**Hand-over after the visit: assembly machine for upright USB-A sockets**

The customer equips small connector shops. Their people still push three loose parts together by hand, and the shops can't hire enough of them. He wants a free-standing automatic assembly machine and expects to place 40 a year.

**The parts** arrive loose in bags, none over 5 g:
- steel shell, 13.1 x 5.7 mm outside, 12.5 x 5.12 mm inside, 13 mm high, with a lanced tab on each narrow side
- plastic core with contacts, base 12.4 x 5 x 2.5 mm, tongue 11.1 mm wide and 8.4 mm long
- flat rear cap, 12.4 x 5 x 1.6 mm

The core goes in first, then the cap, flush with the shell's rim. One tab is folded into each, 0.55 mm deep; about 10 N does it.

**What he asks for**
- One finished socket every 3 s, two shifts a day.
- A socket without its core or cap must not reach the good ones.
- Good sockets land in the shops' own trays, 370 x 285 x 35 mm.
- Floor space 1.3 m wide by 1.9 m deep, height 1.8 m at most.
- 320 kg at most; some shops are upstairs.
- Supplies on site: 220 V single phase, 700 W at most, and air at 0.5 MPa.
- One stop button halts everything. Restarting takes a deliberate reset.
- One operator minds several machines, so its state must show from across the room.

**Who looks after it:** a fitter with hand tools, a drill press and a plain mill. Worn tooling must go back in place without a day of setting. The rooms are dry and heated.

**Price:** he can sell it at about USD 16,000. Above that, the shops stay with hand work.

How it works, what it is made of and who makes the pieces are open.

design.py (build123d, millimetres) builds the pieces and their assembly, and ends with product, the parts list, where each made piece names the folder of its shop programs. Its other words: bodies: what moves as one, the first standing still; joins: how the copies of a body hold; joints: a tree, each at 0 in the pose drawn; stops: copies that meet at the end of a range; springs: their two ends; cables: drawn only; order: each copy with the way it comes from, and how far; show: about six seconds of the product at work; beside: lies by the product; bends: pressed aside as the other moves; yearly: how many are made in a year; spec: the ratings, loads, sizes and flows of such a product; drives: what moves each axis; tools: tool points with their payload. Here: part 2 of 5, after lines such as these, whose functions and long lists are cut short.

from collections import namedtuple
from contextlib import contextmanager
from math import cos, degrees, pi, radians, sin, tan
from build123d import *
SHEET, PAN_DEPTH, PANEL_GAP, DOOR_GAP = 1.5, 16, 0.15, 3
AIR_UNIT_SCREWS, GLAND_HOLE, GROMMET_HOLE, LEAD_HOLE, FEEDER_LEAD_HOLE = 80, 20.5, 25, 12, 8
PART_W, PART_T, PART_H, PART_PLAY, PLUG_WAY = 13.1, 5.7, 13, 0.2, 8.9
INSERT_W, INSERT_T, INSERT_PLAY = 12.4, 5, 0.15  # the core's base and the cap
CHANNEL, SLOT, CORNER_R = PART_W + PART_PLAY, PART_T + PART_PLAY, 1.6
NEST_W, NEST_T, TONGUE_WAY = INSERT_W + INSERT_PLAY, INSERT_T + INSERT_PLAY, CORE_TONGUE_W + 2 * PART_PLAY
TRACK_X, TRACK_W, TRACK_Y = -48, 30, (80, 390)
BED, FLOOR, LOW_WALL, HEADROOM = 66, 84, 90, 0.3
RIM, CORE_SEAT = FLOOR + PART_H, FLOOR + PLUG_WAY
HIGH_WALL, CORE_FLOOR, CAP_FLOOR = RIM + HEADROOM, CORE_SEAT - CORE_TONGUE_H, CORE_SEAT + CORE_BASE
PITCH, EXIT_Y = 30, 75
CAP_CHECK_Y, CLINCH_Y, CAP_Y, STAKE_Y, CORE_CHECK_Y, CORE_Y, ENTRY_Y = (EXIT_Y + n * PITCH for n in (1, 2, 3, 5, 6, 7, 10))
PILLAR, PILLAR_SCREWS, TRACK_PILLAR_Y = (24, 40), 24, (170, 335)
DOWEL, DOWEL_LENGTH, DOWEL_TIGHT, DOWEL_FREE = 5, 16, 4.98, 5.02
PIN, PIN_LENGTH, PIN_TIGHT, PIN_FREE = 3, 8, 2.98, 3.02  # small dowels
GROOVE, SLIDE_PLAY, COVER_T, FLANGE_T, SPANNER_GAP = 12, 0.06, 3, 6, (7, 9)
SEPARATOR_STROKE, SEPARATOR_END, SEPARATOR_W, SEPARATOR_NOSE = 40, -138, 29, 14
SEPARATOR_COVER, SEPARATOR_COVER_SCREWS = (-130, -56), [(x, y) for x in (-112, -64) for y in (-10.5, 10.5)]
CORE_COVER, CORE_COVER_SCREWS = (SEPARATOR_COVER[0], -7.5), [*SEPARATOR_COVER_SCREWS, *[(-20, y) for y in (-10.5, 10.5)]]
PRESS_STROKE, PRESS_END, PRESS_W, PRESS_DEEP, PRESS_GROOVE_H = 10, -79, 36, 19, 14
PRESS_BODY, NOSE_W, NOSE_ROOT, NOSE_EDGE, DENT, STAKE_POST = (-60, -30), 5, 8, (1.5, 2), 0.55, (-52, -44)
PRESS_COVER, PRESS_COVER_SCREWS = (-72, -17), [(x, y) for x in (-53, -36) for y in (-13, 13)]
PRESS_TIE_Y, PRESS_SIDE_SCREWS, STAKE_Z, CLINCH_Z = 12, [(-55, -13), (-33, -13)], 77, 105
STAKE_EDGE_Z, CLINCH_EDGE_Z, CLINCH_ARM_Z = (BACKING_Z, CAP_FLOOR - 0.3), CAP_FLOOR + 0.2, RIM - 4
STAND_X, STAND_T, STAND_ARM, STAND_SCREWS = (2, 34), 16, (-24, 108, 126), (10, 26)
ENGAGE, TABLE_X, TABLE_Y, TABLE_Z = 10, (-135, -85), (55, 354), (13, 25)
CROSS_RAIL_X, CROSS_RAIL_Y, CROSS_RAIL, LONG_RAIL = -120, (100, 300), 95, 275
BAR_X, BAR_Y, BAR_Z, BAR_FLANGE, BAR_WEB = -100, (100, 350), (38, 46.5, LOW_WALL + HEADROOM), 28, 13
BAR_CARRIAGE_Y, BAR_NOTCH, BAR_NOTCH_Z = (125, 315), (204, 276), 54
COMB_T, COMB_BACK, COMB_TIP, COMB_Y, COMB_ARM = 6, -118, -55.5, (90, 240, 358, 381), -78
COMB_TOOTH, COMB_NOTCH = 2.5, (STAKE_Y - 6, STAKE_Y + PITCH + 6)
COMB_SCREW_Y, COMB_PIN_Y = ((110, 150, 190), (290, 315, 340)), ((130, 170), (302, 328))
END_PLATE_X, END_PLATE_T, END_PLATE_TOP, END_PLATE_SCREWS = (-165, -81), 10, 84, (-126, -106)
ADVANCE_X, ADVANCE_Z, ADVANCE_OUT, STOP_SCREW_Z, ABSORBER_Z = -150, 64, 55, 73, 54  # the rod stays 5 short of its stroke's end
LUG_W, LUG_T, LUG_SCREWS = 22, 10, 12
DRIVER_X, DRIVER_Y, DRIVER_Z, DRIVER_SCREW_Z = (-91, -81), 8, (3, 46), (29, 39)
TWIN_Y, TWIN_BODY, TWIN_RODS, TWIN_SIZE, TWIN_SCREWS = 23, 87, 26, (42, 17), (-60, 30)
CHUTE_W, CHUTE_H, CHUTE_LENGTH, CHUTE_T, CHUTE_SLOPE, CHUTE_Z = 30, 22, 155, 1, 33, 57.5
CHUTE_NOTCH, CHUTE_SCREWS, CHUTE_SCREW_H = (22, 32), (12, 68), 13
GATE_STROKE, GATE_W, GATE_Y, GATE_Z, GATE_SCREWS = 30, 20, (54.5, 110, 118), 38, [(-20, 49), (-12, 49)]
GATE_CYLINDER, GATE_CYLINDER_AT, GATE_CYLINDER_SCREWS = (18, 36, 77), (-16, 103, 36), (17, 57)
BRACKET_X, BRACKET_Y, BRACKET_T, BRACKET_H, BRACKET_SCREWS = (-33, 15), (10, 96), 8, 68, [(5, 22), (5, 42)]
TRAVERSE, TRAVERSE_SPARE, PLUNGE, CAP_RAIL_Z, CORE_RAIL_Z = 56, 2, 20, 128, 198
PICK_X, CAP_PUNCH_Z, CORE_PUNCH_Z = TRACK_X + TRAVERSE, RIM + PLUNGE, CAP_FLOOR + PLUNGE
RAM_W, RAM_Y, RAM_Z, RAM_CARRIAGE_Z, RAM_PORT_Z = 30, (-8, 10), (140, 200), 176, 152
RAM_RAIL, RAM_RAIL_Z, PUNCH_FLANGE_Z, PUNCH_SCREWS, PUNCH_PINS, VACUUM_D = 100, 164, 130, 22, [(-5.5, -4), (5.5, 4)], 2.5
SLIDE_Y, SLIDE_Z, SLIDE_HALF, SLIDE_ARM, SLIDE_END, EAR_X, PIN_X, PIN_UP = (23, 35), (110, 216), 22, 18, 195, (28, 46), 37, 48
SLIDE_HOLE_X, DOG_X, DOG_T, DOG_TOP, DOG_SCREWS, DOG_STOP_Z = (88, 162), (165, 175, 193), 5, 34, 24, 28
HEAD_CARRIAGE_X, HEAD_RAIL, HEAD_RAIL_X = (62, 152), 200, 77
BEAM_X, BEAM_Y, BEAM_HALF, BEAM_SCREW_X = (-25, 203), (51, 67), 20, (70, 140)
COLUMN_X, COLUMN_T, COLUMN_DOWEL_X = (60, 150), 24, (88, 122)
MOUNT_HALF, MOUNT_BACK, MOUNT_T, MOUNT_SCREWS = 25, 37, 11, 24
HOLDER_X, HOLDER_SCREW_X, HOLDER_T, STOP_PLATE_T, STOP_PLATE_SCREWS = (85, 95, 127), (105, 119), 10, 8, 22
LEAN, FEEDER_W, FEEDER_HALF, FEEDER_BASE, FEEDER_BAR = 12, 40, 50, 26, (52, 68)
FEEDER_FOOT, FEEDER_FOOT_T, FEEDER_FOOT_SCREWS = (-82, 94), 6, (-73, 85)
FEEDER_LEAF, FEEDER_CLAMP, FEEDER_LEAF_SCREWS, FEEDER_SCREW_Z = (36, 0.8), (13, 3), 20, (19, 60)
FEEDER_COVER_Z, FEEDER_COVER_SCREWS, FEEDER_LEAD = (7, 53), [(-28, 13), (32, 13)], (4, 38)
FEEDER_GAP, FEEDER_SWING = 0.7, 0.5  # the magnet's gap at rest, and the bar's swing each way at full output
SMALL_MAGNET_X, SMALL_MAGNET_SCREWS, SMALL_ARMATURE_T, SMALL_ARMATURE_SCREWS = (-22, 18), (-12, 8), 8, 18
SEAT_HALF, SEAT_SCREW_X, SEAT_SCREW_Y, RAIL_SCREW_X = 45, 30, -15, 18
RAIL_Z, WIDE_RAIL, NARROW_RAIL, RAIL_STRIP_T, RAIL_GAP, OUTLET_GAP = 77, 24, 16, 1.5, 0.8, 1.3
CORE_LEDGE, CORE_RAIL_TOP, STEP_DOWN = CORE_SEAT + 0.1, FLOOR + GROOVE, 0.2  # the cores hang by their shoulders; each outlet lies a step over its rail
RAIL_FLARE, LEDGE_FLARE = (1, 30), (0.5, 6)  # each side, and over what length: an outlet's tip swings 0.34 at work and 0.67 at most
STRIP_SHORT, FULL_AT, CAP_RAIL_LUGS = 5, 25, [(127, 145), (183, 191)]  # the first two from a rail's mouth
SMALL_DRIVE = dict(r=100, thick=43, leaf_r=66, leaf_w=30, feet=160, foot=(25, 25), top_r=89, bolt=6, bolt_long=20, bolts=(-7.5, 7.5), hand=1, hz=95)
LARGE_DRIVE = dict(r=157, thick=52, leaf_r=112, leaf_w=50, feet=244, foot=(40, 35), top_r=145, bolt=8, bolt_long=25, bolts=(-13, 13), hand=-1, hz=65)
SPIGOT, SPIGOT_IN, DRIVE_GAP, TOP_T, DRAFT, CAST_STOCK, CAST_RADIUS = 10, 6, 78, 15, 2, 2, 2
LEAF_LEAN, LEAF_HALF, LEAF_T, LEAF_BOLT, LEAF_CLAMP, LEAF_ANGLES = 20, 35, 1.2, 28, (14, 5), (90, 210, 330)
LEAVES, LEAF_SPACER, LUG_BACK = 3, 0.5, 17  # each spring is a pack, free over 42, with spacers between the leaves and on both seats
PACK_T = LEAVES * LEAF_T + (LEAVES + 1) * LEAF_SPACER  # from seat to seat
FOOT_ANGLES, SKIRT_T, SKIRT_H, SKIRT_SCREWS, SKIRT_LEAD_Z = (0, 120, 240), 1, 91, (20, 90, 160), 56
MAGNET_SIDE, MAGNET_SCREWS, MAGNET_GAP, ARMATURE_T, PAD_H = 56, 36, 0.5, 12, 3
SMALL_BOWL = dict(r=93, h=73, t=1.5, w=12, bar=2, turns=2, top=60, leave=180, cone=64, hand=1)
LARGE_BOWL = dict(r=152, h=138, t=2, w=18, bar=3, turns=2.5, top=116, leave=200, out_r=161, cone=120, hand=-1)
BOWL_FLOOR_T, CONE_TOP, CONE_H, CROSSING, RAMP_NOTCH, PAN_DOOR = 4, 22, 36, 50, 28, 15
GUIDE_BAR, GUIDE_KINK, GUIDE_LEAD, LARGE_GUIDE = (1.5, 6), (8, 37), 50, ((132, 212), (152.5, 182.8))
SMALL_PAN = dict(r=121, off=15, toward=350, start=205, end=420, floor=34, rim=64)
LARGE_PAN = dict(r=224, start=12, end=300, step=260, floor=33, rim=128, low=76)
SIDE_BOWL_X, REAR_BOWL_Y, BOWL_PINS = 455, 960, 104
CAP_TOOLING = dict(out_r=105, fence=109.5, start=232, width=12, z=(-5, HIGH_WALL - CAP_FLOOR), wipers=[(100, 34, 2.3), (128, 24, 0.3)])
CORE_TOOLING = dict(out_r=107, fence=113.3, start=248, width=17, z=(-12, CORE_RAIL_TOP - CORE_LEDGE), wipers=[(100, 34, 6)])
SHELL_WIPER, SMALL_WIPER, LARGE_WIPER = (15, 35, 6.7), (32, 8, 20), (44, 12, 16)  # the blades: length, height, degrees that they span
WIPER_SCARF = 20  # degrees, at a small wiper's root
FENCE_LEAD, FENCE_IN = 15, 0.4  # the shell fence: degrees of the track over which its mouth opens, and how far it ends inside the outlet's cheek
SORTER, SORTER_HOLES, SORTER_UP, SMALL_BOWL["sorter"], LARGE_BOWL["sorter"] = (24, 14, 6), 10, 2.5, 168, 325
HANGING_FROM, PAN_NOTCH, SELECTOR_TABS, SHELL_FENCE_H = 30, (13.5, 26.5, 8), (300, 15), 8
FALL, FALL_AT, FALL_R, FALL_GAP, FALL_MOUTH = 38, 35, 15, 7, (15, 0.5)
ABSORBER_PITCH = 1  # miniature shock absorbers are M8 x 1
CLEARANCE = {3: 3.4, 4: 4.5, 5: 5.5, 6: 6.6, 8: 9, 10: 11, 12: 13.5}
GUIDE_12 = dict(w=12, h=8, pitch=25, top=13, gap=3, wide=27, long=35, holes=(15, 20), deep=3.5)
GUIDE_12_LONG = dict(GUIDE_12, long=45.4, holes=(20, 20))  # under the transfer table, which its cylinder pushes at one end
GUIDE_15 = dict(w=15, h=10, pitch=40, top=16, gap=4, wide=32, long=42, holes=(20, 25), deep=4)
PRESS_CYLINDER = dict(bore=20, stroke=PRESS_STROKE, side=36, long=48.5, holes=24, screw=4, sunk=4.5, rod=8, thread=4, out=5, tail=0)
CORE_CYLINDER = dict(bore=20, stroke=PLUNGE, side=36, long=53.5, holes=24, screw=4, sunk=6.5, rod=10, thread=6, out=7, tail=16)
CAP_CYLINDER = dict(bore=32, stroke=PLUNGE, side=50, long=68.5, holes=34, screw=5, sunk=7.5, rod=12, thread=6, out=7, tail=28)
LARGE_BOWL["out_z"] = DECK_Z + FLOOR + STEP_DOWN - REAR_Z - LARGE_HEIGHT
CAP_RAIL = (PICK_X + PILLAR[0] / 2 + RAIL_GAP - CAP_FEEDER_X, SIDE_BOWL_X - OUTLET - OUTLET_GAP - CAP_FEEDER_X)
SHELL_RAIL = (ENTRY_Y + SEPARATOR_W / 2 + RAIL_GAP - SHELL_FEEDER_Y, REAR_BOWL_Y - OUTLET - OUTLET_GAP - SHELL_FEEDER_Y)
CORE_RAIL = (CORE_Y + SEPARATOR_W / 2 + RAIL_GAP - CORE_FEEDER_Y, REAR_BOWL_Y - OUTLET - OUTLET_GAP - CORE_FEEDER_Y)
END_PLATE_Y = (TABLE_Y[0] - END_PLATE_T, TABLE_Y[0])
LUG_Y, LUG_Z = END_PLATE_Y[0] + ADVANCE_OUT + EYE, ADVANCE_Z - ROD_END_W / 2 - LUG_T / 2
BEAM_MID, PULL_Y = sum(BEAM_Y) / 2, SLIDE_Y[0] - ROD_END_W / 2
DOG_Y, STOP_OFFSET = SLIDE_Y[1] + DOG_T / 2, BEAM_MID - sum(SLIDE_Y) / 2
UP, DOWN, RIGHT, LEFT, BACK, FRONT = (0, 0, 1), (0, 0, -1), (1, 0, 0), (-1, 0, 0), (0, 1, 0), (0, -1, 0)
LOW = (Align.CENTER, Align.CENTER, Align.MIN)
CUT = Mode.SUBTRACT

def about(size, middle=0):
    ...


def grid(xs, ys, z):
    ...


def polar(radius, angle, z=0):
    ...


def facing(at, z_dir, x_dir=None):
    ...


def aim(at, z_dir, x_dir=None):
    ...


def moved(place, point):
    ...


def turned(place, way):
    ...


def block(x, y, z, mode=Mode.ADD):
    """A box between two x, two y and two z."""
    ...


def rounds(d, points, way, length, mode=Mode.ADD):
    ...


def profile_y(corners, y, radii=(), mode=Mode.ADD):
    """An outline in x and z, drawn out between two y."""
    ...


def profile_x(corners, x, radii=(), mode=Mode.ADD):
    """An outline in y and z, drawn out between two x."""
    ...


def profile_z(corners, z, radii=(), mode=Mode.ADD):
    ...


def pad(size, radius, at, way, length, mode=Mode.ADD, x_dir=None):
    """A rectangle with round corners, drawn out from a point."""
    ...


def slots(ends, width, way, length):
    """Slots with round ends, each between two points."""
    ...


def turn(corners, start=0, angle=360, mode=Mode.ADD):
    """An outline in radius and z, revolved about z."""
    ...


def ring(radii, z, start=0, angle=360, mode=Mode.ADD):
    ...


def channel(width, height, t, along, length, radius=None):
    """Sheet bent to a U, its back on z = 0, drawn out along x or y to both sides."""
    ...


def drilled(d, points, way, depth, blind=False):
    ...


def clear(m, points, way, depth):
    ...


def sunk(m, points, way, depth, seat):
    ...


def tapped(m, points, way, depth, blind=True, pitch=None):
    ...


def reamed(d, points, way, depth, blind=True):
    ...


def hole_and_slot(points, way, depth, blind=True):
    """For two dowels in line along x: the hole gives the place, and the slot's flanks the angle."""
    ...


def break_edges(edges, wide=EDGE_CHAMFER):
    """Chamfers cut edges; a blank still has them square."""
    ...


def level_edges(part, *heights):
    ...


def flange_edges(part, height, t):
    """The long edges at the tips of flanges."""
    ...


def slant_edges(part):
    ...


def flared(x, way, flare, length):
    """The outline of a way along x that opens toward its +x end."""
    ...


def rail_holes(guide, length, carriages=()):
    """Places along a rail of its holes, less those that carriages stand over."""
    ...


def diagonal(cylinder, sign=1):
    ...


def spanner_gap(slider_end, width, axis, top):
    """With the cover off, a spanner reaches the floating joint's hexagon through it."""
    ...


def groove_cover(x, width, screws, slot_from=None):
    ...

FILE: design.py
def make_separator_cover():
    return groove_cover(SEPARATOR_COVER, SEPARATOR_W, SEPARATOR_COVER_SCREWS)


def make_core_separator_cover():  # roofs the port and the slot up to the nest
    return groove_cover(CORE_COVER, SEPARATOR_W, CORE_COVER_SCREWS)


def make_press_block():
    """The slider runs toward +x, where the track's middle is x = 0, until the groove's end stops it; z = 0 is the cylinder's axis."""
    face, top, stop = PRESS_END + FLANGE_T, PRESS_GROOVE_H / 2, PRESS_BODY[1] + PRESS_STROKE
    with BuildPart() as part:
        block((PRESS_END, -TRACK_W / 2), about(PRESS_W), (-PRESS_DEEP, top))
        block((PRESS_END, face), about(PRESS_W), (top, PRESS_W / 2))
        pad((stop - face, GROOVE), 2 * CORNER_R, ((face + stop) / 2, 0, -top), UP, PRESS_GROOVE_H, CUT)
        spanner_gap(PRESS_BODY[0], PRESS_W, 0, top)
        drilled(11, [(PRESS_END, 0, 0)], RIGHT, FLANGE_T + 3)
        low, high = [(PRESS_END, y, z) for y, z in diagonal(PRESS_CYLINDER)]
        tapped(4, [low], RIGHT, 8)
        tapped(4, [high], RIGHT, FLANGE_T, False)
        tapped(3, [(*at, top) for at in PRESS_COVER_SCREWS], DOWN, 6)
        tapped(4, [(-TRACK_W / 2, y, 0) for y in about(2 * PRESS_TIE_Y)], LEFT, 12)
        tapped(5, [(x, -PRESS_W / 2, z) for x, z in PRESS_SIDE_SCREWS], BACK, 11)
    return part.part


NOSE_TIP = CHANNEL / 2 - PART_W + DENT - PRESS_STROKE


def make_press_slider(stock=0):  # works upside down; its edge folds the shell's tab into the cap, against the anvil
    half, wide = (PRESS_GROOVE_H - SLIDE_PLAY) / 2 + stock, GROOVE - SLIDE_PLAY + 2 * stock
    root, arm = PRESS_BODY[1] - NOSE_ROOT, (CLINCH_Z - RIM, CLINCH_Z - CLINCH_ARM_Z)
    with BuildPart() as part:
        block(PRESS_BODY, about(wide), (-half, half))
        chamfer(part.edges().filter_by(Axis.Z).group_by(Axis.X)[-1], (wide - NOSE_W) / 2)
        block((root, PRESS_BODY[1]), about(NOSE_W), (half, arm[1]))
        block((root, NOSE_TIP), about(NOSE_W), arm)
        chamfer(part.edges().filter_by(Axis.Z).group_by(Axis.X)[-1], (NOSE_W - NOSE_EDGE[0]) / 2)
        block((NOSE_TIP - NOSE_EDGE[1], NOSE_TIP), about(NOSE_W), (CLINCH_Z - CLINCH_EDGE_Z, arm[1]), CUT)
        tapped(4, [(PRESS_BODY[0], 0, 0)], RIGHT, 8)
    return part.part


def make_stake_slider(stock=0):  # reaches over the comb; its edge folds the shell's tab into the core's base, against the track's high wall
    half, wide = (PRESS_GROOVE_H - SLIDE_PLAY) / 2 + stock, GROOVE - SLIDE_PLAY + 2 * stock
    (rear, front), (back, post), (low, edge), top, rib = PRESS_BODY, STAKE_POST, [z - STAKE_Z for z in STAKE_EDGE_Z], RIM - STAKE_Z, 9
    web = [(rear, -half), (front, -half), (front, rib), (post, rib), (post, low), (NOSE_TIP, low), (NOSE_TIP, edge), (NOSE_TIP - 6, top), (back, top), (rear, rib)]
    with BuildPart() as part:
        profile_y(web, about(NOSE_W), [(3, 2 * CORNER_R), (4, 2 * CORNER_R)])
        block((rear, front - 3.5), about(wide), (-half, half))
        for side in (-1, 1):
            block((NOSE_TIP - NOSE_EDGE[1], NOSE_TIP), (side * NOSE_EDGE[0] / 2, side * NOSE_W), (low, top), CUT)
        tapped(4, [(rear, 0, 0)], RIGHT, 8)
    return part.part


def make_press_cover():
    return groove_cover(PRESS_COVER, PRESS_W, PRESS_COVER_SCREWS, PRESS_BODY[0] - 1.5)


def make_press_stand():
    tip, under, top = STAND_ARM
    with BuildPart() as part:
        profile_y([(STAND_X[0], 0), (STAND_X[1], 0), (STAND_X[1], top), (tip, top), (tip, under), (STAND_X[0], under)], about(STAND_T), [(5, 6.5)])
        sunk(5, [(TRACK_X - x, -STAND_T / 2, CLINCH_Z - z) for x, z in PRESS_SIDE_SCREWS], BACK, STAND_T, 5.5)
        tapped(6, grid(STAND_SCREWS, [0], 0), UP, 12)
    return part.part


# ---------------------------------------------------------------- transfer
LONG_RAIL_Y = BAR_Y[1] - LONG_RAIL / 2
LONG_RAIL_SCREWS = [LONG_RAIL_Y + y for y in rail_holes(GUIDE_12, LONG_RAIL, [y - LONG_RAIL_Y for y in BAR_CARRIAGE_Y])]
TABLE_SCREWS = [(x, y) for at in CROSS_RAIL_Y for x in about(GUIDE_12_LONG["holes"][0], CROSS_RAIL_X) for y in about(GUIDE_12_LONG["holes"][1], at)]
BAR_SCREWS = [(x, y) for at in BAR_CARRIAGE_Y for x in about(GUIDE_12["holes"][1], BAR_X) for y in about(GUIDE_12["holes"][0], at)]


def make_transfer_table():
    with BuildPart() as part:
        block(TABLE_X, TABLE_Y, TABLE_Z)
        sunk(3, [(*at, TABLE_Z[1]) for at in TABLE_SCREWS], DOWN, TABLE_Z[1] - TABLE_Z[0], 5)
        tapped(3, grid([BAR_X], LONG_RAIL_SCREWS, TABLE_Z[1]), DOWN, 7)
        tapped(5, grid(END_PLATE_SCREWS, [TABLE_Y[0]], sum(TABLE_Z) / 2), BACK, 13)
        tapped(4, grid(about(STOP_PLATE_SCREWS, BAR_X), [TABLE_Y[1]], sum(TABLE_Z) / 2), FRONT, 10)
    return part.part


def make_transfer_end_plate():
    front = END_PLATE_Y[0]
    with BuildPart() as part:
        block(END_PLATE_X, END_PLATE_Y, (TABLE_Z[0], END_PLATE_TOP))
        drilled(16.2, [(ADVANCE_X, front, ADVANCE_Z)], BACK, END_PLATE_T)
        sunk(5, grid(END_PLATE_SCREWS, [front], sum(TABLE_Z) / 2), BACK, END_PLATE_T, 5)
        tapped(4, [(sum(DRIVER_X) / 2, front, z) for z in DRIVER_SCREW_Z], BACK, END_PLATE_T, False)
        tapped(6, [(BAR_X, front, STOP_SCREW_Z)], BACK, END_PLATE_T, False)
        tapped(8, [(BAR_X, front, ABSORBER_Z)], BACK, END_PLATE_T, False, ABSORBER_PITCH)
    return part.part


def make_engage_lug():
    with BuildPart() as part:
        block(DRIVER_X, (DRIVER_Y, END_PLATE_Y[0]), DRIVER_Z)
        clear(3, [(DRIVER_X[1], y, TWIN_SIZE[1] / 2) for y in about(16, TWIN_Y)], LEFT, DRIVER_X[1] - DRIVER_X[0])
        clear(4, [(sum(DRIVER_X) / 2, DRIVER_Y, z) for z in DRIVER_SCREW_Z], BACK, END_PLATE_Y[0] - DRIVER_Y)
    return part.part


def make_comb_bar():
    with BuildPart() as part:
        block(about(BAR_FLANGE, BAR_X), BAR_Y, BAR_Z[:2])
        block(about(BAR_WEB, BAR_X), BAR_Y, BAR_Z[1:])
        block(about(BAR_FLANGE, BAR_X), BAR_NOTCH, (BAR_NOTCH_Z, BAR_Z[2]), CUT)  # passes under the stake press
        clear(3, [(*at, BAR_Z[0]) for at in BAR_SCREWS], UP, BAR_Z[1] - BAR_Z[0])
        tapped(3, grid([BAR_X], COMB_SCREW_Y[0] + COMB_SCREW_Y[1], BAR_Z[2]), DOWN, 8.5)
        reamed(PIN_TIGHT, grid([BAR_X], COMB_PIN_Y[0] + COMB_PIN_Y[1], BAR_Z[2]), DOWN, PIN_LENGTH / 2 + 1)
        clear(4, [(BAR_X + BAR_WEB / 2, y, LUG_Z) for y in about(LUG_SCREWS, LUG_Y)], LEFT, BAR_WEB)
    return part.part


def make_advance_lug():
    root = BAR_X - BAR_WEB / 2
    with BuildPart() as part:
        block((ADVANCE_X - LUG_W / 2, root), about(LUG_W), about(LUG_T))
        chamfer(part.edges().filter_by(Axis.Z).group_by(Axis.X)[0], 4)
        tapped(6, [(ADVANCE_X, 0, LUG_T / 2)], DOWN, LUG_T, False)
        tapped(4, grid([root], about(LUG_SCREWS), 0), LEFT, 9)
    return part.part


def comb(corners, radii, screws, pins, stock):
    """Its teeth are thin, to pass under the strip's lip and the stake's arm."""
    z, y = (-stock, COMB_T + stock), (min(at for _, at in corners), max(at for _, at in corners))
    with BuildPart() as part:
        profile_z(corners, z, radii)
        block((COMB_ARM, COMB_TIP), y, (COMB_TOOTH, z[1]), CUT)
        for at in range(EXIT_Y, ENTRY_Y + 1, PITCH):
            if y[0] < at < y[1]:
                pad((2 * ENGAGE + 2, SLOT), CORNER_R, (COMB_TIP, at, z[0]), UP, z[1] - z[0], CUT)
                profile_z([(COMB_TIP - 4, at), (COMB_TIP, at - 4), (COMB_TIP, at + 4)], z, mode=CUT)  # lead-in
        sunk(3, grid([BAR_X], screws, COMB_T), DOWN, COMB_T, 3)
        reamed(PIN_FREE, grid([BAR_X], pins, COMB_T), DOWN, COMB_T, False)
    return part.part


def make_front_comb(stock=0):
    front, rear, notch = COMB_Y[0], COMB_Y[1] - 0.2, COMB_NOTCH[0]
    corners = [(COMB_BACK, front), (COMB_TIP, front), (COMB_TIP, rear), (COMB_ARM, rear), (COMB_ARM, notch), (COMB_BACK, notch)]
    return comb(corners, [(4, 2.5)], COMB_SCREW_Y[0], COMB_PIN_Y[0], stock)


def make_rear_comb(stock=0):
    (_, front, shoulder, rear), notch = COMB_Y, COMB_NOTCH[1]
    corners = [(COMB_BACK, notch), (COMB_ARM, notch), (COMB_ARM, front), (COMB_TIP, front), (COMB_TIP, rear), (COMB_ARM, rear), (COMB_ARM, shoulder), (COMB_BACK, shoulder)]
    return comb(corners, [(1, 2.5), (6, 2.5)], COMB_SCREW_Y[1], COMB_PIN_Y[1], stock)


# ---------------------------------------------------------------- chute and reject gate
ON_CHUTE = Pos(TRACK_X, TRACK_Y[0], CHUTE_Z) * Rot(CHUTE_SLOPE, 0, 0) * Pos(0, -CHUTE_LENGTH / 2, -CHUTE_T)
CHUTE_HOLES = [(CHUTE_W / 2, CHUTE_LENGTH / 2 - s, CHUTE_SCREW_H) for s in CHUTE_SCREWS]


def make_chute():
    with BuildPart() as part:
        channel(CHUTE_W, CHUTE_H, CHUTE_T, "y", CHUTE_LENGTH)
        end, foot = -CHUTE_LENGTH / 2, 3 * CHUTE_T
        profile_x([(end, foot), (end, CHUTE_H), (end + (CHUTE_H - foot) * tan(radians(CHUTE_SLOPE)), CHUTE_H)], about(CHUTE_W), mode=CUT)  # its sides end plumb
        pad((CHUTE_NOTCH[0], 2 * CHUTE_NOTCH[1]), 1, (0, CHUTE_LENGTH / 2, 0), UP, CHUTE_T, CUT)  # the gate lies in it
        break_edges(flange_edges(part, CHUTE_H, CHUTE_T) + slant_edges(part), CHUTE_T / 4)
        clear(3, CHUTE_HOLES, LEFT, CHUTE_T)
    return part.part


def make_gate_bracket():
    wall = BRACKET_X[0] + BRACKET_T
    with BuildPart() as part:
        block(BRACKET_X, BRACKET_Y, (0, BRACKET_T))
        block((BRACKET_X[0], wall), BRACKET_Y, (0, BRACKET_H))
        clear(6, [(*at, 0) for at in BRACKET_SCREWS], UP, BRACKET_T)
        clear(3, [moved(ON_CHUTE, point) for point in CHUTE_HOLES], RIGHT, BRACKET_T)
        tapped(3, [(BRACKET_X[0], GATE_CYLINDER_AT[1] - y, GATE_CYLINDER_AT[2]) for y in GATE_CYLINDER_SCREWS], RIGHT, BRACKET_T, False)
    return part.part


def make_gate():
    nose, arm, rear = GATE_Y
    nose_z, top = CHUTE_Z - (TRACK_Y[0] - nose) * tan(radians(CHUTE_SLOPE)), CHUTE_Z
    with BuildPart() as part:
        profile_x([(nose, GATE_Z), (rear, GATE_Z), (rear, top), (TRACK_Y[0], top), (nose, nose_z)], about(GATE_W, TRACK_X))
        block((TRACK_X, GATE_CYLINDER_AT[0] + GATE_CYLINDER[0] / 2), (arm, rear), (GATE_Z, top))
        clear(3, [(x, rear, z) for x, z in GATE_SCREWS], FRONT, rear - arm)
    return part.part


# ---------------------------------------------------------------- pick-and-place heads
HEAD_RAIL_SCREWS = [HEAD_RAIL_X + x for x in rail_holes(GUIDE_15, HEAD_RAIL)]
RAM_RAIL_SCREWS = [RAM_RAIL_Z + z for z in rail_holes(GUIDE_12, RAM_RAIL, [RAM_CARRIAGE_Z - RAM_RAIL_Z])]
RAM_SCREWS = [(x, RAM_Y[0], z) for x in about(GUIDE_12["holes"][1]) for z in about(GUIDE_12["holes"][0], RAM_CARRIAGE_Z)]


def slide_screws(rail_z):
    return [(x, SLIDE_Y[0], z) for at in HEAD_CARRIAGE_X for x in about(GUIDE_15["holes"][0], at) for z in about(GUIDE_15["holes"][1], rail_z)]


def dog_screws(y, rail_z=0):
    return [(sum(DOG_X[1:]) / 2, y, z) for z in about(DOG_SCREWS, rail_z)]


def column(rail_z):
    top = rail_z - BEAM_HALF
    with BuildPart() as part:
        block(COLUMN_X, about(COLUMN_T), (0, top))
        tapped(6, grid(BEAM_SCREW_X, [0], top), DOWN, 14)
        tapped(6, grid(BEAM_SCREW_X, [0], 0), UP, 12)
        hole_and_slot(grid(COLUMN_DOWEL_X, [0], 0), UP, DOWEL_LENGTH / 2 + 1)
        reamed(DOWEL_TIGHT, grid(COLUMN_DOWEL_X, [0], top), DOWN, DOWEL_LENGTH / 2 + 1)
    return part.part


def make_cap_column():
    return column(CAP_RAIL_Z)


def make_core_column():
    return column(CORE_RAIL_Z)


def make_beam():
    with BuildPart() as part:
        block(BEAM_X, BEAM_Y, about(2 * BEAM_HALF))
        sunk(6, grid(BEAM_SCREW_X, [BEAM_MID], BEAM_HALF), DOWN, 2 * BEAM_HALF, 7)
        reamed(DOWEL_FREE, grid(COLUMN_DOWEL_X, [BEAM_MID], -BEAM_HALF), UP, DOWEL_LENGTH / 2 + 1)
        tapped(5, grid(HOLDER_SCREW_X, [BEAM_MID], BEAM_HALF), DOWN, 12)
        tapped(3, grid(HEAD_RAIL_SCREWS, [BEAM_Y[0]], 0), BACK, 8)
        tapped(4, [(BEAM_X[1], BEAM_MID, z) for z in about(STOP_PLATE_SCREWS)], LEFT, 10)
    return part.part


def slide_holes(rail_z):
    thick = SLIDE_Y[1] - SLIDE_Y[0]
    sunk(3, slide_screws(rail_z), BACK, thick, 3.5)
    tapped(3, [(0, SLIDE_Y[0], z) for z in RAM_RAIL_SCREWS], BACK, 8)
    tapped(6, [(PIN_X, SLIDE_Y[0], rail_z + PIN_UP)], BACK, thick, False)
    tapped(4, dog_screws(SLIDE_Y[0], rail_z), BACK, thick, False)
    drilled(4, grid(SLIDE_HOLE_X, [SLIDE_Y[0]], rail_z), BACK, thick)
    tapped(5, grid(about(MOUNT_SCREWS), [sum(SLIDE_Y) / 2], SLIDE_Z[1]), DOWN, 12)


def make_cap_slide():
    (low, top), arm, ear = SLIDE_Z, CAP_RAIL_Z + SLIDE_ARM, CAP_RAIL_Z + PIN_UP + 12
    with BuildPart() as part:
        profile_y([(-SLIDE_HALF, low), (SLIDE_END, low), (SLIDE_END, arm), (EAR_X[1], arm), (EAR_X[1], ear), (SLIDE_HALF, ear), (SLIDE_HALF, top), (-SLIDE_HALF, top)], SLIDE_Y, [(3, 6.5), (5, 6.5)])
        slide_holes(CAP_RAIL_Z)
    return part.part


def make_core_slide():
    (low, top), arm, ear = SLIDE_Z, CORE_RAIL_Z - SLIDE_ARM, CORE_RAIL_Z + PIN_UP + 10
    with BuildPart() as part:
        corners = [(-SLIDE_HALF, low), (SLIDE_HALF, low), (SLIDE_HALF, arm), (SLIDE_END, arm), (SLIDE_END, top), (EAR_X[1], top), (EAR_X[1], ear), (EAR_X[0], ear), (EAR_X[0], top), (-SLIDE_HALF, top)]
        profile_y(corners, SLIDE_Y, [(2, 6.5), (5, 6.5), (8, 2.6)])
        slide_holes(CORE_RAIL_Z)
    return part.part


def make_stop_dog():  # behind the slide; it meets the holder's absorber when the punch stands over the shell
    (face, front, rear), neck = DOG_X, SLIDE_ARM + 1
    with BuildPart() as part:
        corners = [(front, -SLIDE_ARM), (rear, -SLIDE_ARM), (rear, neck), (front, DOG_TOP), (face, DOG_TOP), (face, neck), (front, neck)]
        profile_y(corners, about(DOG_T, DOG_Y), [(n, 1.5) for n in range(len(corners))])
        clear(4, dog_screws(SLIDE_Y[1]), BACK, DOG_T)
    return part.part


def make_cylinder_mount():  # one diagonal takes the 32 mm cylinder, the other the 20 mm one
    with BuildPart() as part:
        block(about(2 * MOUNT_HALF), (-MOUNT_HALF, MOUNT_BACK), (0, MOUNT_T))
        drilled(18, [(0, 0, MOUNT_T)], DOWN, MOUNT_T)
        sunk(5, grid(about(MOUNT_SCREWS), [sum(SLIDE_Y) / 2], MOUNT_T), DOWN, MOUNT_T, 5.5)
        tapped(5, [(*at, MOUNT_T) for at in diagonal(CAP_CYLINDER)], DOWN, MOUNT_T, False)
        tapped(4, [(*at, MOUNT_T) for at in diagonal(CORE_CYLINDER, -1)], DOWN, MOUNT_T, False)
    return part.part


def make_ram():
    with BuildPart() as part:
        block(about(RAM_W), RAM_Y, RAM_Z)
        sunk(3, RAM_SCREWS, BACK, RAM_Y[1] - RAM_Y[0], 5)
        tapped(5, [(0, RAM_Y[0], RAM_PORT_Z)], BACK, 9)  # vacuum port
        tapped(6, [(0, 0, RAM_Z[1])], DOWN, 11)
        tapped(3, grid(about(PUNCH_SCREWS), [0], RAM_Z[0]), UP, 8)
        reamed(PIN_TIGHT, [(*at, RAM_Z[0]) for at in PUNCH_PINS], UP, PIN_LENGTH / 2 + 1)
        drilled(VACUUM_D, [(0, 0, RAM_Z[0])], UP, RAM_PORT_Z - RAM_Z[0])
    return part.part


def punch(face, stock):
    """Holds a part by vacuum and presses it home; its nose passes the funnel and fits into the shell."""
    with BuildPart() as part:
        block(about(RAM_W), about(-2 * RAM_Y[0]), (PUNCH_FLANGE_Z, RAM_Z[0]))
        pad((INSERT_W - PART_PLAY, INSERT_T - PART_PLAY), CORNER_R, (0, 0, face - stock), UP, PUNCH_FLANGE_Z - face + stock)
        clear(3, grid(about(PUNCH_SCREWS), [0], RAM_Z[0]), DOWN, RAM_Z[0] - PUNCH_FLANGE_Z)
        reamed(PIN_FREE, [(*at, RAM_Z[0]) for at in PUNCH_PINS], DOWN, PIN_LENGTH / 2 + 1)
        drilled(VACUUM_D, [(0, 0, face)], UP, RAM_Z[0] - face)
    return part.part


def make_pick_punch(stock=0):  # sets the cap flush with the shell's rim
    return punch(CAP_PUNCH_Z, stock)


def make_core_punch(stock=0):  # sinks the core by the cap's thickness
    return punch(CORE_PUNCH_Z, stock)


def make_cylinder_holder():
    with BuildPart() as part:
        block(HOLDER_X[:2], (PULL_Y - 14, BEAM_Y[1]), (BEAM_HALF, PIN_UP + 14))
        block(HOLDER_X[1:], BEAM_Y, (BEAM_HALF, BEAM_HALF + HOLDER_T))
        chamfer(part.edges().filter_by(Axis.X).group_by(Axis.Z)[-1], 5)
        drilled(16.2, [(HOLDER_X[1], PULL_Y, PIN_UP)], LEFT, HOLDER_X[1] - HOLDER_X[0])
        tapped(8, [(HOLDER_X[1], DOG_Y, DOG_STOP_Z)], LEFT, HOLDER_X[1] - HOLDER_X[0], False, ABSORBER_PITCH)
        clear(5, grid(HOLDER_SCREW_X, [BEAM_MID], BEAM_HALF), UP, HOLDER_T)
    return part.part


def make_stop_plate():
    with BuildPart() as part:
        block((0, STOP_PLATE_T), (SLIDE_Y[0] - 3, BEAM_Y[1]), about(2 * SLIDE_ARM))
        clear(4, [(STOP_PLATE_T, BEAM_MID, z) for z in about(STOP_PLATE_SCREWS)], LEFT, STOP_PLATE_T)
        tapped(8, [(STOP_PLATE_T, sum(SLIDE_Y) / 2, 0)], LEFT, STOP_PLATE_T, False, ABSORBER_PITCH)
    return part.part


# ---------------------------------------------------------------- linear feeders
def leaning(side, z):
    """The point at height z on the feeder's front (-1) or rear (1) spring face."""
    return side * FEEDER_HALF + z * tan(radians(LEAN)), z


def leaf_way(side):
    return side * cos(radians(LEAN)), 0, -side * sin(radians(LEAN))


def leaf_screw_holes(z):
    for side in (-1, 1):
        tapped(4, [(leaning(side, z)[0], y, z) for y in about(FEEDER_LEAF_SCREWS)], leaf_way(-side), 10)


FEEDER_BAR_X = leaning(0, FEEDER_SCREW_Z[1])[0]
ARMATURE_X = SMALL_MAGNET_X[1] + FEEDER_GAP + SMALL_ARMATURE_T / 2
LEAF_SPAN = (FEEDER_SCREW_Z[1] - FEEDER_SCREW_Z[0]) / cos(radians(LEAN))


def make_feeder_base():
    (left, right), foot = FEEDER_FOOT, FEEDER_FOOT_T
    with BuildPart() as part:
        corners = [(left, 0), (right, 0), (right, foot), leaning(1, foot), leaning(1, FEEDER_BASE), leaning(-1, FEEDER_BASE), leaning(-1, foot), (left, foot)]
        profile_y(corners, about(FEEDER_W), [(3, 5.1), (6, 5.1)])
        clear(6, grid(FEEDER_FOOT_SCREWS, [0], 0), UP, foot)
        sunk(4, grid(SMALL_MAGNET_SCREWS, [0], 0), UP, FEEDER_BASE, 7)
        leaf_screw_holes(FEEDER_SCREW_Z[0])
        for side in (-1, 1):
            tapped(3, [(x, side * FEEDER_W / 2, z) for x, z in FEEDER_COVER_SCREWS], (0, -side, 0), 6)
    return part.part


def make_feeder_bar():
    low, top = FEEDER_BAR
    with BuildPart() as part:
        profile_y([leaning(-1, low), leaning(1, low), leaning(1, top), leaning(-1, top)], about(FEEDER_W - 2))
        leaf_screw_holes(FEEDER_SCREW_Z[1])
        sunk(4, grid([ARMATURE_X], about(SMALL_ARMATURE_SCREWS), top), DOWN, top - low, 6)
        tapped(4, grid(about(2 * SEAT_SCREW_X, FEEDER_BAR_X), [SEAT_SCREW_Y], top), DOWN, 9.5)
    return part.part


def make_feeder_leaf():
    with BuildPart() as part:
        pad((LEAF_SPAN + FEEDER_CLAMP[0], FEEDER_LEAF[0]), 1, (0, 0, 0), UP, FEEDER_LEAF[1])
        clear(4, grid(about(LEAF_SPAN), about(FEEDER_LEAF_SCREWS), 0), UP, FEEDER_LEAF[1])
    return part.part


def make_feeder_clamp():
    with BuildPart() as part:
        pad((FEEDER_CLAMP[0], FEEDER_LEAF[0]), 1, (0, 0, 0), UP, FEEDER_CLAMP[1])
        clear(4, grid([0], about(FEEDER_LEAF_SCREWS), 0), UP, FEEDER_CLAMP[1])
    return part.part


def make_feeder_cover():
    low, top = FEEDER_COVER_Z
    with BuildPart() as part:
        profile_z([leaning(-1, low), leaning(1, low), leaning(1, top), leaning(-1, top)], (0, SHEET), [(n, 1.5) for n in range(4)])
        clear(3, [(*at, 0) for at in FEEDER_COVER_SCREWS], UP, SHEET)
        drilled(FEEDER_LEAD_HOLE, [(*FEEDER_LEAD, 0)], UP, SHEET)  # the magnet's lead
    return part.part


RAIL_SCREW_Z = (RAIL_Z + FLOOR) / 2


def make_rail_seat():  # the rail lies on its ledge, against the fence at y = 0
    low = FEEDER_BAR[1]
    with BuildPart() as part:
        block(about(2 * SEAT_HALF), (-34, 6), (low, low + 4.5))
        block(about(2 * SEAT_HALF), (-16, 6), (low, RAIL_Z))
        block(about(2 * SEAT_HALF), (0, 6), (low, FLOOR + 2))
        slots([((x, SEAT_SCREW_Y - WIDE_RAIL / 2 - 1, low), (x, SEAT_SCREW_Y - NARROW_RAIL / 2 + 1, low)) for x in about(2 * SEAT_SCREW_X)], CLEARANCE[4], UP, 4.5)
        tapped(3, grid(about(2 * RAIL_SCREW_X), [6], RAIL_SCREW_Z), FRONT, 6, False)
    return part.part


def strip_screws(x, width):
    first, last, count = x[0] + 25, x[1] - 2 * FULL_AT, 3 if width == NARROW_RAIL else 4
    return [(first + n * (last - first) / (count - 1), 2.7 - width / 2) for n in range(count)]

def feed_rail(x, width, top, way, floor):
    """Its mouth is flared, for the swing of the bowl's outlet."""
    block(x, about(width), (RAIL_Z, top))
    profile_z(flared(x, way, *RAIL_FLARE), (floor, top), mode=CUT)
    tapped(3, [(*at, top) for at in strip_screws(x, width)], DOWN, 6)
    clear(3, grid(about(2 * RAIL_SCREW_X, FEEDER_BAR_X), [-width / 2], RAIL_SCREW_Z), BACK, width)


def make_cap_rail():
    with BuildPart() as part:
        feed_rail(CAP_RAIL, NARROW_RAIL, HIGH_WALL, NEST_T, CAP_FLOOR)
        for x in CAP_RAIL_LUGS:
            block(x, about(NARROW_RAIL), (RAIL_Z - 5, RAIL_Z))
    return part.part


SHELL_FULL = (SHELL_RAIL[1] - 2 * FULL_AT, WIDE_RAIL / 2, FLOOR + PART_H / 2)


def make_shell_rail():
    with BuildPart() as part:
        feed_rail(SHELL_RAIL, WIDE_RAIL, HIGH_WALL, CHANNEL, FLOOR)
        tapped(3, [SHELL_FULL], FRONT, (WIDE_RAIL - CHANNEL) / 2, False)  # fibre sensor: is the rail full?
    return part.part


def make_core_rail():  # in the flared mouth its floor carries the tongue until both shoulders are on the ledges
    with BuildPart() as part:
        feed_rail(CORE_RAIL, WIDE_RAIL, CORE_RAIL_TOP, NEST_W, CORE_LEDGE)
        profile_z(flared(CORE_RAIL, TONGUE_WAY, *LEDGE_FLARE), (CORE_FLOOR, CORE_LEDGE), mode=CUT)
    return part.part


def rail_strip(x, width, overhang=0, sensor=True):
    """Covers half of the channel. A tab carries the fibre sensor that stops the bowl when the rail is full."""
    with BuildPart() as part:
        block((x[0] - overhang, x[1] - STRIP_SHORT), (-width / 2 - 1.5, 0), (0, RAIL_STRIP_T))
        if sensor:
            pad((10, 10), 3, (x[1] - FULL_AT, 0, 0), UP, RAIL_STRIP_T)
        break_edges(part.edges().filter_by(Plane.XY))
        clear(3, [(*at, 0) for at in strip_screws(x, width)], UP, RAIL_STRIP_T)
        if sensor:
            tapped(3, [(x[1] - FULL_AT, 0, RAIL_STRIP_T)], DOWN, RAIL_STRIP_T, False)
    return part.part


def make_cap_rail_strip():  # reaches over the pillar to just short of the nest, and holds the next cap down while one is lifted
    return rail_strip(CAP_RAIL, NARROW_RAIL, RAIL_GAP + (PILLAR[0] - NEST_W) / 2 - 1)


def make_shell_rail_strip():
    return rail_strip(SHELL_RAIL, WIDE_RAIL, sensor=False)


def make_core_rail_strip():
    return rail_strip(CORE_RAIL, WIDE_RAIL)


# ---------------------------------------------------------------- bowl drives
def leaf_place(drive, angle):
    """A leaf's middle over the disc at z = 0: x along the disc's radius, y along the leaf, z away from this disc's seat."""
    lean, hand = radians(LEAF_LEAN), drive["hand"]
    return Rot(0, 0, angle) * aim((drive["leaf_r"], 0, DRIVE_GAP / 2), (0, hand * cos(lean), sin(lean)), (-hand, 0, 0))


def spring_lug(drive):
    """As cast, with stock on its leaning face; the leaf's middle is over the origin."""
    lean, hand, draft = radians(LEAF_LEAN), drive["hand"], tan(radians(DRAFT))
    height = DRIVE_GAP / 2 - (LEAF_HALF - LEAF_CLAMP[0]) * cos(lean)
    toe = DRIVE_GAP / 2 * tan(lean) + (CAST_STOCK - PACK_T / 2) / cos(lean)
    with BuildPart() as lug:
        for z in (-1, height):
            front, back, half = toe - z * tan(lean), z * draft - LUG_BACK, drive["leaf_w"] / 2 + 3 - z * draft
            with BuildSketch(Plane.XY.offset(z)):
                with Locations((0, hand * (front + back) / 2)):
                    Rectangle(2 * half, front - back)
        loft(ruled=True)
    return lug.part


def drive_casting(drive, radius, thick, stock=0):
    """A disc under z = 0 with three spring lugs and the magnet's pad, as it leaves the sand."""
    taper, pad_r, radius = (thick + stock) * tan(radians(DRAFT)), 0.75 * MAGNET_SIDE, radius + CAST_STOCK
    with BuildPart() as casting:
        turn([(0, -thick - stock), (radius + taper, -thick - stock), (radius, 0), (pad_r + 1, 0), (pad_r, PAD_H + CAST_STOCK), (0, PAD_H + CAST_STOCK)])
        lug = spring_lug(drive)
        with Locations(*[Rot(0, 0, angle) * Pos(drive["leaf_r"], 0, 0) for angle in LEAF_ANGLES]):
            add(lug)
        disc = casting.faces().filter_by(Axis.Z).filter_by_position(Axis.Z, -0.1, 0.1)[0]
        fillet([edge for wire in disc.inner_wires() for edge in wire.edges()], CAST_RADIUS)
    return casting.part


def transport_holes(drive):
    return [polar(drive["leaf_r"], angle + 60) for angle in LEAF_ANGLES]


def machine_disc(drive, radius, thick):
    """Mills the rim, the pad and the three seats, and taps the seats. The holes between them take the transport bolts."""
    ring((radius, radius + 3 * CAST_STOCK), (-thick, 0), mode=CUT)
    clear(6, transport_holes(drive), DOWN, thick)
    rounds(1.5 * MAGNET_SIDE + 4, [(0, 0, PAD_H)], UP, CAST_STOCK, CUT)
    for angle in LEAF_ANGLES:
        place = leaf_place(drive, angle)
        with Locations(place * Pos(0, -LEAF_HALF - 1, -PACK_T / 2)):
            Box(drive["leaf_w"] + 10, LEAF_HALF, 2 * CAST_STOCK, align=(Align.CENTER, Align.MIN, Align.MIN), mode=CUT)
        tapped(drive["bolt"], [moved(place, (x, -LEAF_BOLT, -PACK_T / 2)) for x in drive["bolts"]], turned(place, DOWN), drive["bolt_long"] - 8)


def spigot_r(drive):
    return drive["r"] - SPIGOT_IN


def drive_base(drive):
    thick = drive["thick"]
    with BuildPart() as part:
        add(drive_casting(drive, drive["r"], thick))
        ring((spigot_r(drive) - 0.1, drive["r"]), (-SPIGOT, 0), mode=CUT)  # the skirt's seat
        machine_disc(drive, drive["r"], thick)
        sunk(6, grid(about(MAGNET_SCREWS), [0], -thick), UP, thick + PAD_H, 5)
        tapped(6, [polar(drive["feet"] / 2, angle, -thick) for angle in FOOT_ANGLES], UP, 14)
        for angle in SKIRT_SCREWS:
            tapped(4, [polar(spigot_r(drive), angle, -SPIGOT / 2)], polar(-1, angle), 9)
    return part.part


def drive_top(drive, pinned=False):
    """Lugs up, as it is cast; it is fitted the other way up."""
    with BuildPart() as part:
        add(drive_casting(drive, drive["top_r"], TOP_T))
        machine_disc(drive, drive["top_r"], TOP_T)
        sunk(6, grid(about(MAGNET_SCREWS), [0], -TOP_T), UP, TOP_T + PAD_H, 8)
        tapped(8, [(0, 0, -TOP_T)], UP, TOP_T + PAD_H, False)
        if pinned:
            reamed(DOWEL_TIGHT, grid(about(BOWL_PINS), [0], -TOP_T), UP, TOP_T, False)
    return part.part


def make_small_drive_base():
    return drive_base(SMALL_DRIVE)


def make_large_drive_base():
    return drive_base(LARGE_DRIVE)


def make_small_drive_top():
    return drive_top(SMALL_DRIVE)


def make_large_drive_top():  # two dowels drive the heavy bowl
    return drive_top(LARGE_DRIVE, True)


def drive_strip(drive, length, t, holes):
    with BuildPart() as part:
        pad((drive["leaf_w"], length), 1, (0, 0, 0), UP, t)
        clear(drive["bolt"], grid(drive["bolts"], holes, 0), UP, t)
    return part.part


def make_small_leaf():
    return drive_strip(SMALL_DRIVE, 2 * LEAF_HALF, LEAF_T, about(2 * LEAF_BOLT))


def make_large_leaf():
    return drive_strip(LARGE_DRIVE, 2 * LEAF_HALF, LEAF_T, about(2 * LEAF_BOLT))


def make_small_leaf_spacer():
    return drive_strip(SMALL_DRIVE, LEAF_CLAMP[0], LEAF_SPACER, [0])


def make_large_leaf_spacer():
    return drive_strip(LARGE_DRIVE, LEAF_CLAMP[0], LEAF_SPACER, [0])


def make_small_leaf_clamp():
    return drive_strip(SMALL_DRIVE, *LEAF_CLAMP, [0])


def make_large_leaf_clamp():
    return drive_strip(LARGE_DRIVE, *LEAF_CLAMP, [0])


SEAM, SKIRT_SEAM, WALL_SEAM = 0.2, 55, 135  # degrees that a rolled shell is left open for its weld, and where


def skirt(drive):
    r = spigot_r(drive)
    with BuildPart() as part:
        ring((r, r + SKIRT_T), (0, SKIRT_H), SKIRT_SEAM, 360 - SEAM)
        break_edges(level_edges(part, SKIRT_H).filter_by(GeomType.CIRCLE), SKIRT_T / 4)
        for angle in SKIRT_SCREWS:
            clear(4, [polar(r - 1, angle, SPIGOT / 2)], polar(1, angle), 3)
        drilled(LEAD_HOLE, [(0, 1 - r, SKIRT_LEAD_Z)], FRONT, 3)
    return part.part


def make_small_skirt():
    return skirt(SMALL_DRIVE)


def make_large_skirt():
    return skirt(LARGE_DRIVE)


# ---------------------------------------------------------------- bowls: z = 0 lies on the drive
def spiral_start(bowl):
    return (bowl["leave"] - bowl["hand"] * 360 * bowl["turns"]) % 360


def spiral_pitch(bowl):
    return (bowl["top"] - BOWL_FLOOR_T) / bowl["turns"]


def track_z(bowl, angle):
    """The top of the spiral's last turn."""
    return bowl["top"] - spiral_pitch(bowl) * (bowl["hand"] * (bowl["leave"] - angle) % 360) / 360


def bowl_floor(bowl, pinned=False):
    """The spiral starts flush with it, in a notch."""
    notch = spiral_start(bowl) - (0.3 if bowl["hand"] > 0 else RAMP_NOTCH - 0.3)
    with BuildPart() as part:
        Cylinder(bowl["r"] - bowl["t"] - 0.2, BOWL_FLOOR_T, align=LOW)
        ring((spiral_r(bowl) - bowl["w"] / 2 - 0.3, bowl["r"]), (0, BOWL_FLOOR_T), notch, RAMP_NOTCH, CUT)
        clear(8, [(0, 0, 0)], UP, BOWL_FLOOR_T)
        if pinned:
            hole_and_slot(grid(about(BOWL_PINS), [0], 0), UP, BOWL_FLOOR_T, False)
    return part.part


def make_small_bowl_floor():
    return bowl_floor(SMALL_BOWL)


def make_large_bowl_floor():
    return bowl_floor(LARGE_BOWL, True)


def cone_outside(bowl):
    return [(bowl["cone"] / 2, 0), (bowl["cone"] / 2, 6), (CONE_TOP / 2, CONE_H)]


def bowl_cone(bowl):  # clamps the bowl on its drive, over a circle wide enough to hold it against the shaking
    with BuildPart() as part:
        turn([(CLEARANCE[8] / 2, 0), *cone_outside(bowl), (CLEARANCE[8] / 2, CONE_H)])
    return part.part


def make_small_cone():
    return bowl_cone(SMALL_BOWL)


def make_large_cone():
    return bowl_cone(LARGE_BOWL)


def bowl_wall(bowl, window, lintel, door, pan_floor):
    """Parts leave by the window, and those that fall off the selector come back by the door at the pan's far end."""
    radii = (bowl["r"] - bowl["t"], bowl["r"])
    with BuildPart() as part:
        ring(radii, (0, bowl["h"]), WALL_SEAM, 360 - SEAM)
        break_edges(part.edges().filter_by(GeomType.CIRCLE))
        ring((radii[0] - 1, radii[1] + 1), (bowl["top"] - bowl["bar"], lintel), *window, CUT)
        ring((radii[0] - 1, radii[1] + 1), (pan_floor, pan_floor + PAN_DOOR), *door, CUT)
        for angle in about(degrees(SORTER_HOLES / bowl["r"]), bowl["sorter"]):  # a sorter's fibre and jet
            drilled(2.5, [polar(radii[0] - 1, angle, track_z(bowl, bowl["sorter"]) + SORTER_UP)], polar(1, angle), bowl["t"] + 2)
    return part.part


def make_small_bowl_wall():
    return bowl_wall(SMALL_BOWL, (SMALL_BOWL["leave"], CROSSING + 1), SMALL_BOWL["h"], (30, 20), SMALL_PAN["floor"])


def make_large_bowl_wall():
    return bowl_wall(LARGE_BOWL, (182, 36), LARGE_BOWL["top"] + 16, (LARGE_PAN["start"], 15), LARGE_PAN["floor"])


def wound_bar(radius, width, thick, angle, z, hand):
    """Flat bar wound on edge, starting on +x; z is its middle at both ends."""
    pitch = (z[1] - z[0]) * 360 / angle
    with BuildPart() as part:
        with BuildLine():
            coil = Helix(abs(pitch), abs(z[1] - z[0]), radius, (0, 0, z[0]), lefthand=hand < 0)
        with BuildSketch(facing(coil @ 0, coil % 0, RIGHT)):
            Rectangle(width, thick)
        sweep(is_frenet=True)
    return part.part


def spiral_r(bowl):
    return bowl["r"] - bowl["t"] - bowl["w"] / 2 - 0.2


def spiral_bar(bowl):
    z = BOWL_FLOOR_T - bowl["bar"] / 2, bowl["top"] - bowl["bar"] / 2
    return spiral_r(bowl), bowl["w"], bowl["bar"], 360 * bowl["turns"], z, bowl["hand"]


def make_small_spiral():
    return wound_bar(*spiral_bar(SMALL_BOWL))


def make_large_spiral():
    return wound_bar(*spiral_bar(LARGE_BOWL))


def wiper(bowl, length, height, span):
    """Stands aslant over the spiral, from the wall inward; its lower edge rises with the track."""
    rise = spiral_pitch(bowl) * span / 360
    with BuildPart() as part:
        profile_y([(0, 0), (length, rise), (length, height), (0, height)], (-SHEET, 0), [(2, 3)])
    return part.part


def make_small_wiper(bevelled=True):  # its root is scarfed to the wall, so that parts run onto its face without a step
    with BuildPart() as part:
        add(wiper(SMALL_BOWL, *SMALL_WIPER))
        if bevelled:
            profile_z([(0, 0), (0, -SHEET), (SHEET / tan(radians(WIPER_SCARF)), -SHEET)], (0, SMALL_WIPER[1]), mode=CUT)
    return part.part


def make_large_wiper():
    return wiper(LARGE_BOWL, *LARGE_WIPER)


def make_sorter_pad():  # on the wall's outside; the parts pass toward +x, first the fibre and then the jet
    with BuildPart() as part:
        pad(SORTER[:2], 2, (0, 0, 0), UP, SORTER[2])
        for m, x in zip((3, 5), about(SORTER_HOLES)):
            tapped(m, [(x, 0, SORTER[2])], DOWN, SORTER[2], False)
    return part.part


SELECTOR_R = (SMALL_BOWL["r"] + SMALL_BOWL["w"] / 2 + 0.1, CAP_TOOLING["out_r"])


def selector(tooling):
    """A level track from the spiral's end, through the wall's notch and round to the outlet; two tabs tie it to the wall."""
    bowl, z = SMALL_BOWL, (0, SMALL_BOWL["bar"])
    (inner, outer), half = SELECTOR_R, bowl["w"] / 2
    with BuildSketch() as sweep_out:
        with Locations(((outer - inner) / 2, 0)):
            Circle((outer + inner) / 2 + half)
            Circle((outer + inner) / 2 - half, mode=CUT)
        with Locations((0, outer - 0.3)):
            Rectangle(4 * outer, 2 * outer, mode=CUT)
    extrude(sweep_out.sketch, z[1])
    ring((spiral_r(bowl) - half, inner), z, bowl["leave"] + 0.3, CROSSING)
    ring((outer - half, outer), z, -1, 91)
    ring((inner, tooling["fence"] + GUIDE_BAR[0]), z, tooling["start"], 450 - tooling["start"])
    for angle in SELECTOR_TABS:
        ring((bowl["r"] + 0.1, outer), z, angle - 3, 6)
    block((-2 * outer, -bowl["r"]), (-outer, 0), z, CUT)


def make_small_selector():
    with BuildPart() as part:
        selector(CAP_TOOLING)
    return part.part


def make_core_selector():  # each core's tongue drops into its slot
    with BuildPart() as part:
        selector(CORE_TOOLING)
        ring(about(TONGUE_WAY, CORE_TOOLING["out_r"]), (0, SMALL_BOWL["bar"]), HANGING_FROM, 91 - HANGING_FROM, CUT)
    return part.part


GUIDE_END = 89.7  # degrees


def fence_bend(tooling):
    return tooling["fence"] + GUIDE_BAR[0] / 2, GUIDE_END + 360 - tooling["start"]


def fence(tooling):
    """Stands on the selector's outer edge."""
    radius, angle = fence_bend(tooling)
    with BuildPart() as part:
        ring(about(GUIDE_BAR[0], radius), (0, GUIDE_BAR[1]), tooling["start"], angle)
    return part.part


def make_cap_fence():
    return fence(CAP_TOOLING)


def make_core_fence():
    return fence(CORE_TOOLING)


GUIDE_R = [r - SMALL_BOWL["w"] / 2 + GUIDE_BAR[0] / 2 for r in (SELECTOR_R[1], sum(SELECTOR_R) / 2)]
GUIDE_BENDS = [(GUIDE_R[0], GUIDE_END), (GUIDE_R[1], 180 - CROSSING + 1), GUIDE_KINK]
GUIDE_START, GUIDE_HEADING = polar(GUIDE_R[0], GUIDE_BENDS[0][1], GUIDE_BAR[1] / 2), polar(1, GUIDE_BENDS[0][1] - 90)


def make_small_guide():  # starts inside the parts' way, and steers them out through the notch and along the ledge; drawn from the outlet back
    with BuildPart() as part:
        with BuildLine(Plane.XY.offset(GUIDE_START[2])):
            point, heading = GUIDE_START[:2], GUIDE_BENDS[0][1] - 90
            for radius, angle in GUIDE_BENDS:
                end = JernArc(point, polar(1, heading)[:2], radius, -angle) @ 1
                point, heading = (end.X, end.Y), heading - angle
            PolarLine(point, GUIDE_LEAD, heading)
        with BuildSketch(facing(GUIDE_START, GUIDE_HEADING, UP)):
            Rectangle(*GUIDE_BAR[::-1])
        sweep()
    return part.part


LARGE_RUN = 180  # degrees that the large bowl's outer track falls through
LARGE_TRACK_Z = (LARGE_BOWL["out_z"] + FALL, LARGE_BOWL["top"])
LARGE_SELECTOR = (LARGE_BOWL["r"] + LARGE_BOWL["w"] / 2 + 0.2, LARGE_BOWL["w"], LARGE_BOWL["bar"], LARGE_RUN, [z - LARGE_BOWL["bar"] / 2 for z in LARGE_TRACK_Z], 1)
FENCE_FOOT_Z = (LARGE_TRACK_Z[0], LARGE_TRACK_Z[1] - (LARGE_TRACK_Z[1] - LARGE_TRACK_Z[0]) * FENCE_LEAD / LARGE_RUN)
SHELL_FENCE = (LARGE_BOWL["out_r"] + (CHANNEL + SHEET) / 2 - FENCE_IN, SHEET, SHELL_FENCE_H, LARGE_RUN - FENCE_LEAD, [z + SHELL_FENCE_H / 2 + 0.1 for z in FENCE_FOOT_Z], 1)
FENCE_TAIL = round(SHELL_FENCE[0] * tan(radians(FENCE_LEAD)))


def make_large_selector():  # from the outlet up to the bridge
    return wound_bar(*LARGE_SELECTOR)


def make_shell_fence():  # stands on the large selector's outer edge; its straight mouth gathers the shells, which leave the guide aslant
    with BuildPart() as part:
        add(wound_bar(*SHELL_FENCE))
        extrude(part.faces().filter_by(GeomType.PLANE).sort_by(Axis.Z)[-1], FENCE_TAIL)
    return part.part


def make_large_bridge():  # takes the shells through the wall's window
    bowl = LARGE_BOWL
    inner, outer = bowl["r"] - bowl["t"] - bowl["w"], bowl["r"] + bowl["w"]
    with BuildPart() as part:
        ring((inner, outer), (0, bowl["bar"]), 182.3, bowl["leave"] - 182.5)
        ring((bowl["r"] + 0.2, outer), (0, bowl["bar"]), LARGE_RUN + 0.2, 3)
    return part.part


LARGE_GUIDE_ENDS = [Vector(polar(*end, LARGE_BOWL["top"])) for end in LARGE_GUIDE]


def make_large_guide():  # stands on the bridge and steers the shells out
    with BuildPart() as part:
        block((0, round((LARGE_GUIDE_ENDS[1] - LARGE_GUIDE_ENDS[0]).length)), (0, 10), (0, SHEET))
    return part.part


SMALL_PAN_AT = polar(SMALL_PAN["off"], SMALL_PAN["toward"])


def make_small_pan_floor():
    tray = SMALL_PAN
    with BuildPart() as part:
        ring((0, tray["r"] - SHEET - 0.2), (0, SHEET), tray["start"], tray["end"] - tray["start"])
        rounds(2 * SMALL_BOWL["r"] + 0.4, [(-SMALL_PAN_AT[0], -SMALL_PAN_AT[1], 0)], UP, SHEET, CUT)
        break_edges(level_edges(part, 0))
    return part.part


def make_small_pan_wall():
    tray = SMALL_PAN
    with BuildPart() as part:
        ring((tray["r"] - SHEET, tray["r"]), (tray["floor"] - SHEET, tray["rim"]), tray["start"], tray["end"] - tray["start"])
        break_edges(part.edges().filter_by(GeomType.CIRCLE))
    return part.part


def pan_gap():
    """From the small pan's wall to the bowl, at the pan's wide end."""
    along = SMALL_PAN["off"] * cos(radians(SMALL_PAN["end"] - SMALL_PAN["toward"]))
    return SMALL_PAN["r"] + along - (SMALL_BOWL["r"] ** 2 - SMALL_PAN["off"] ** 2 + along**2) ** 0.5 - 0.6
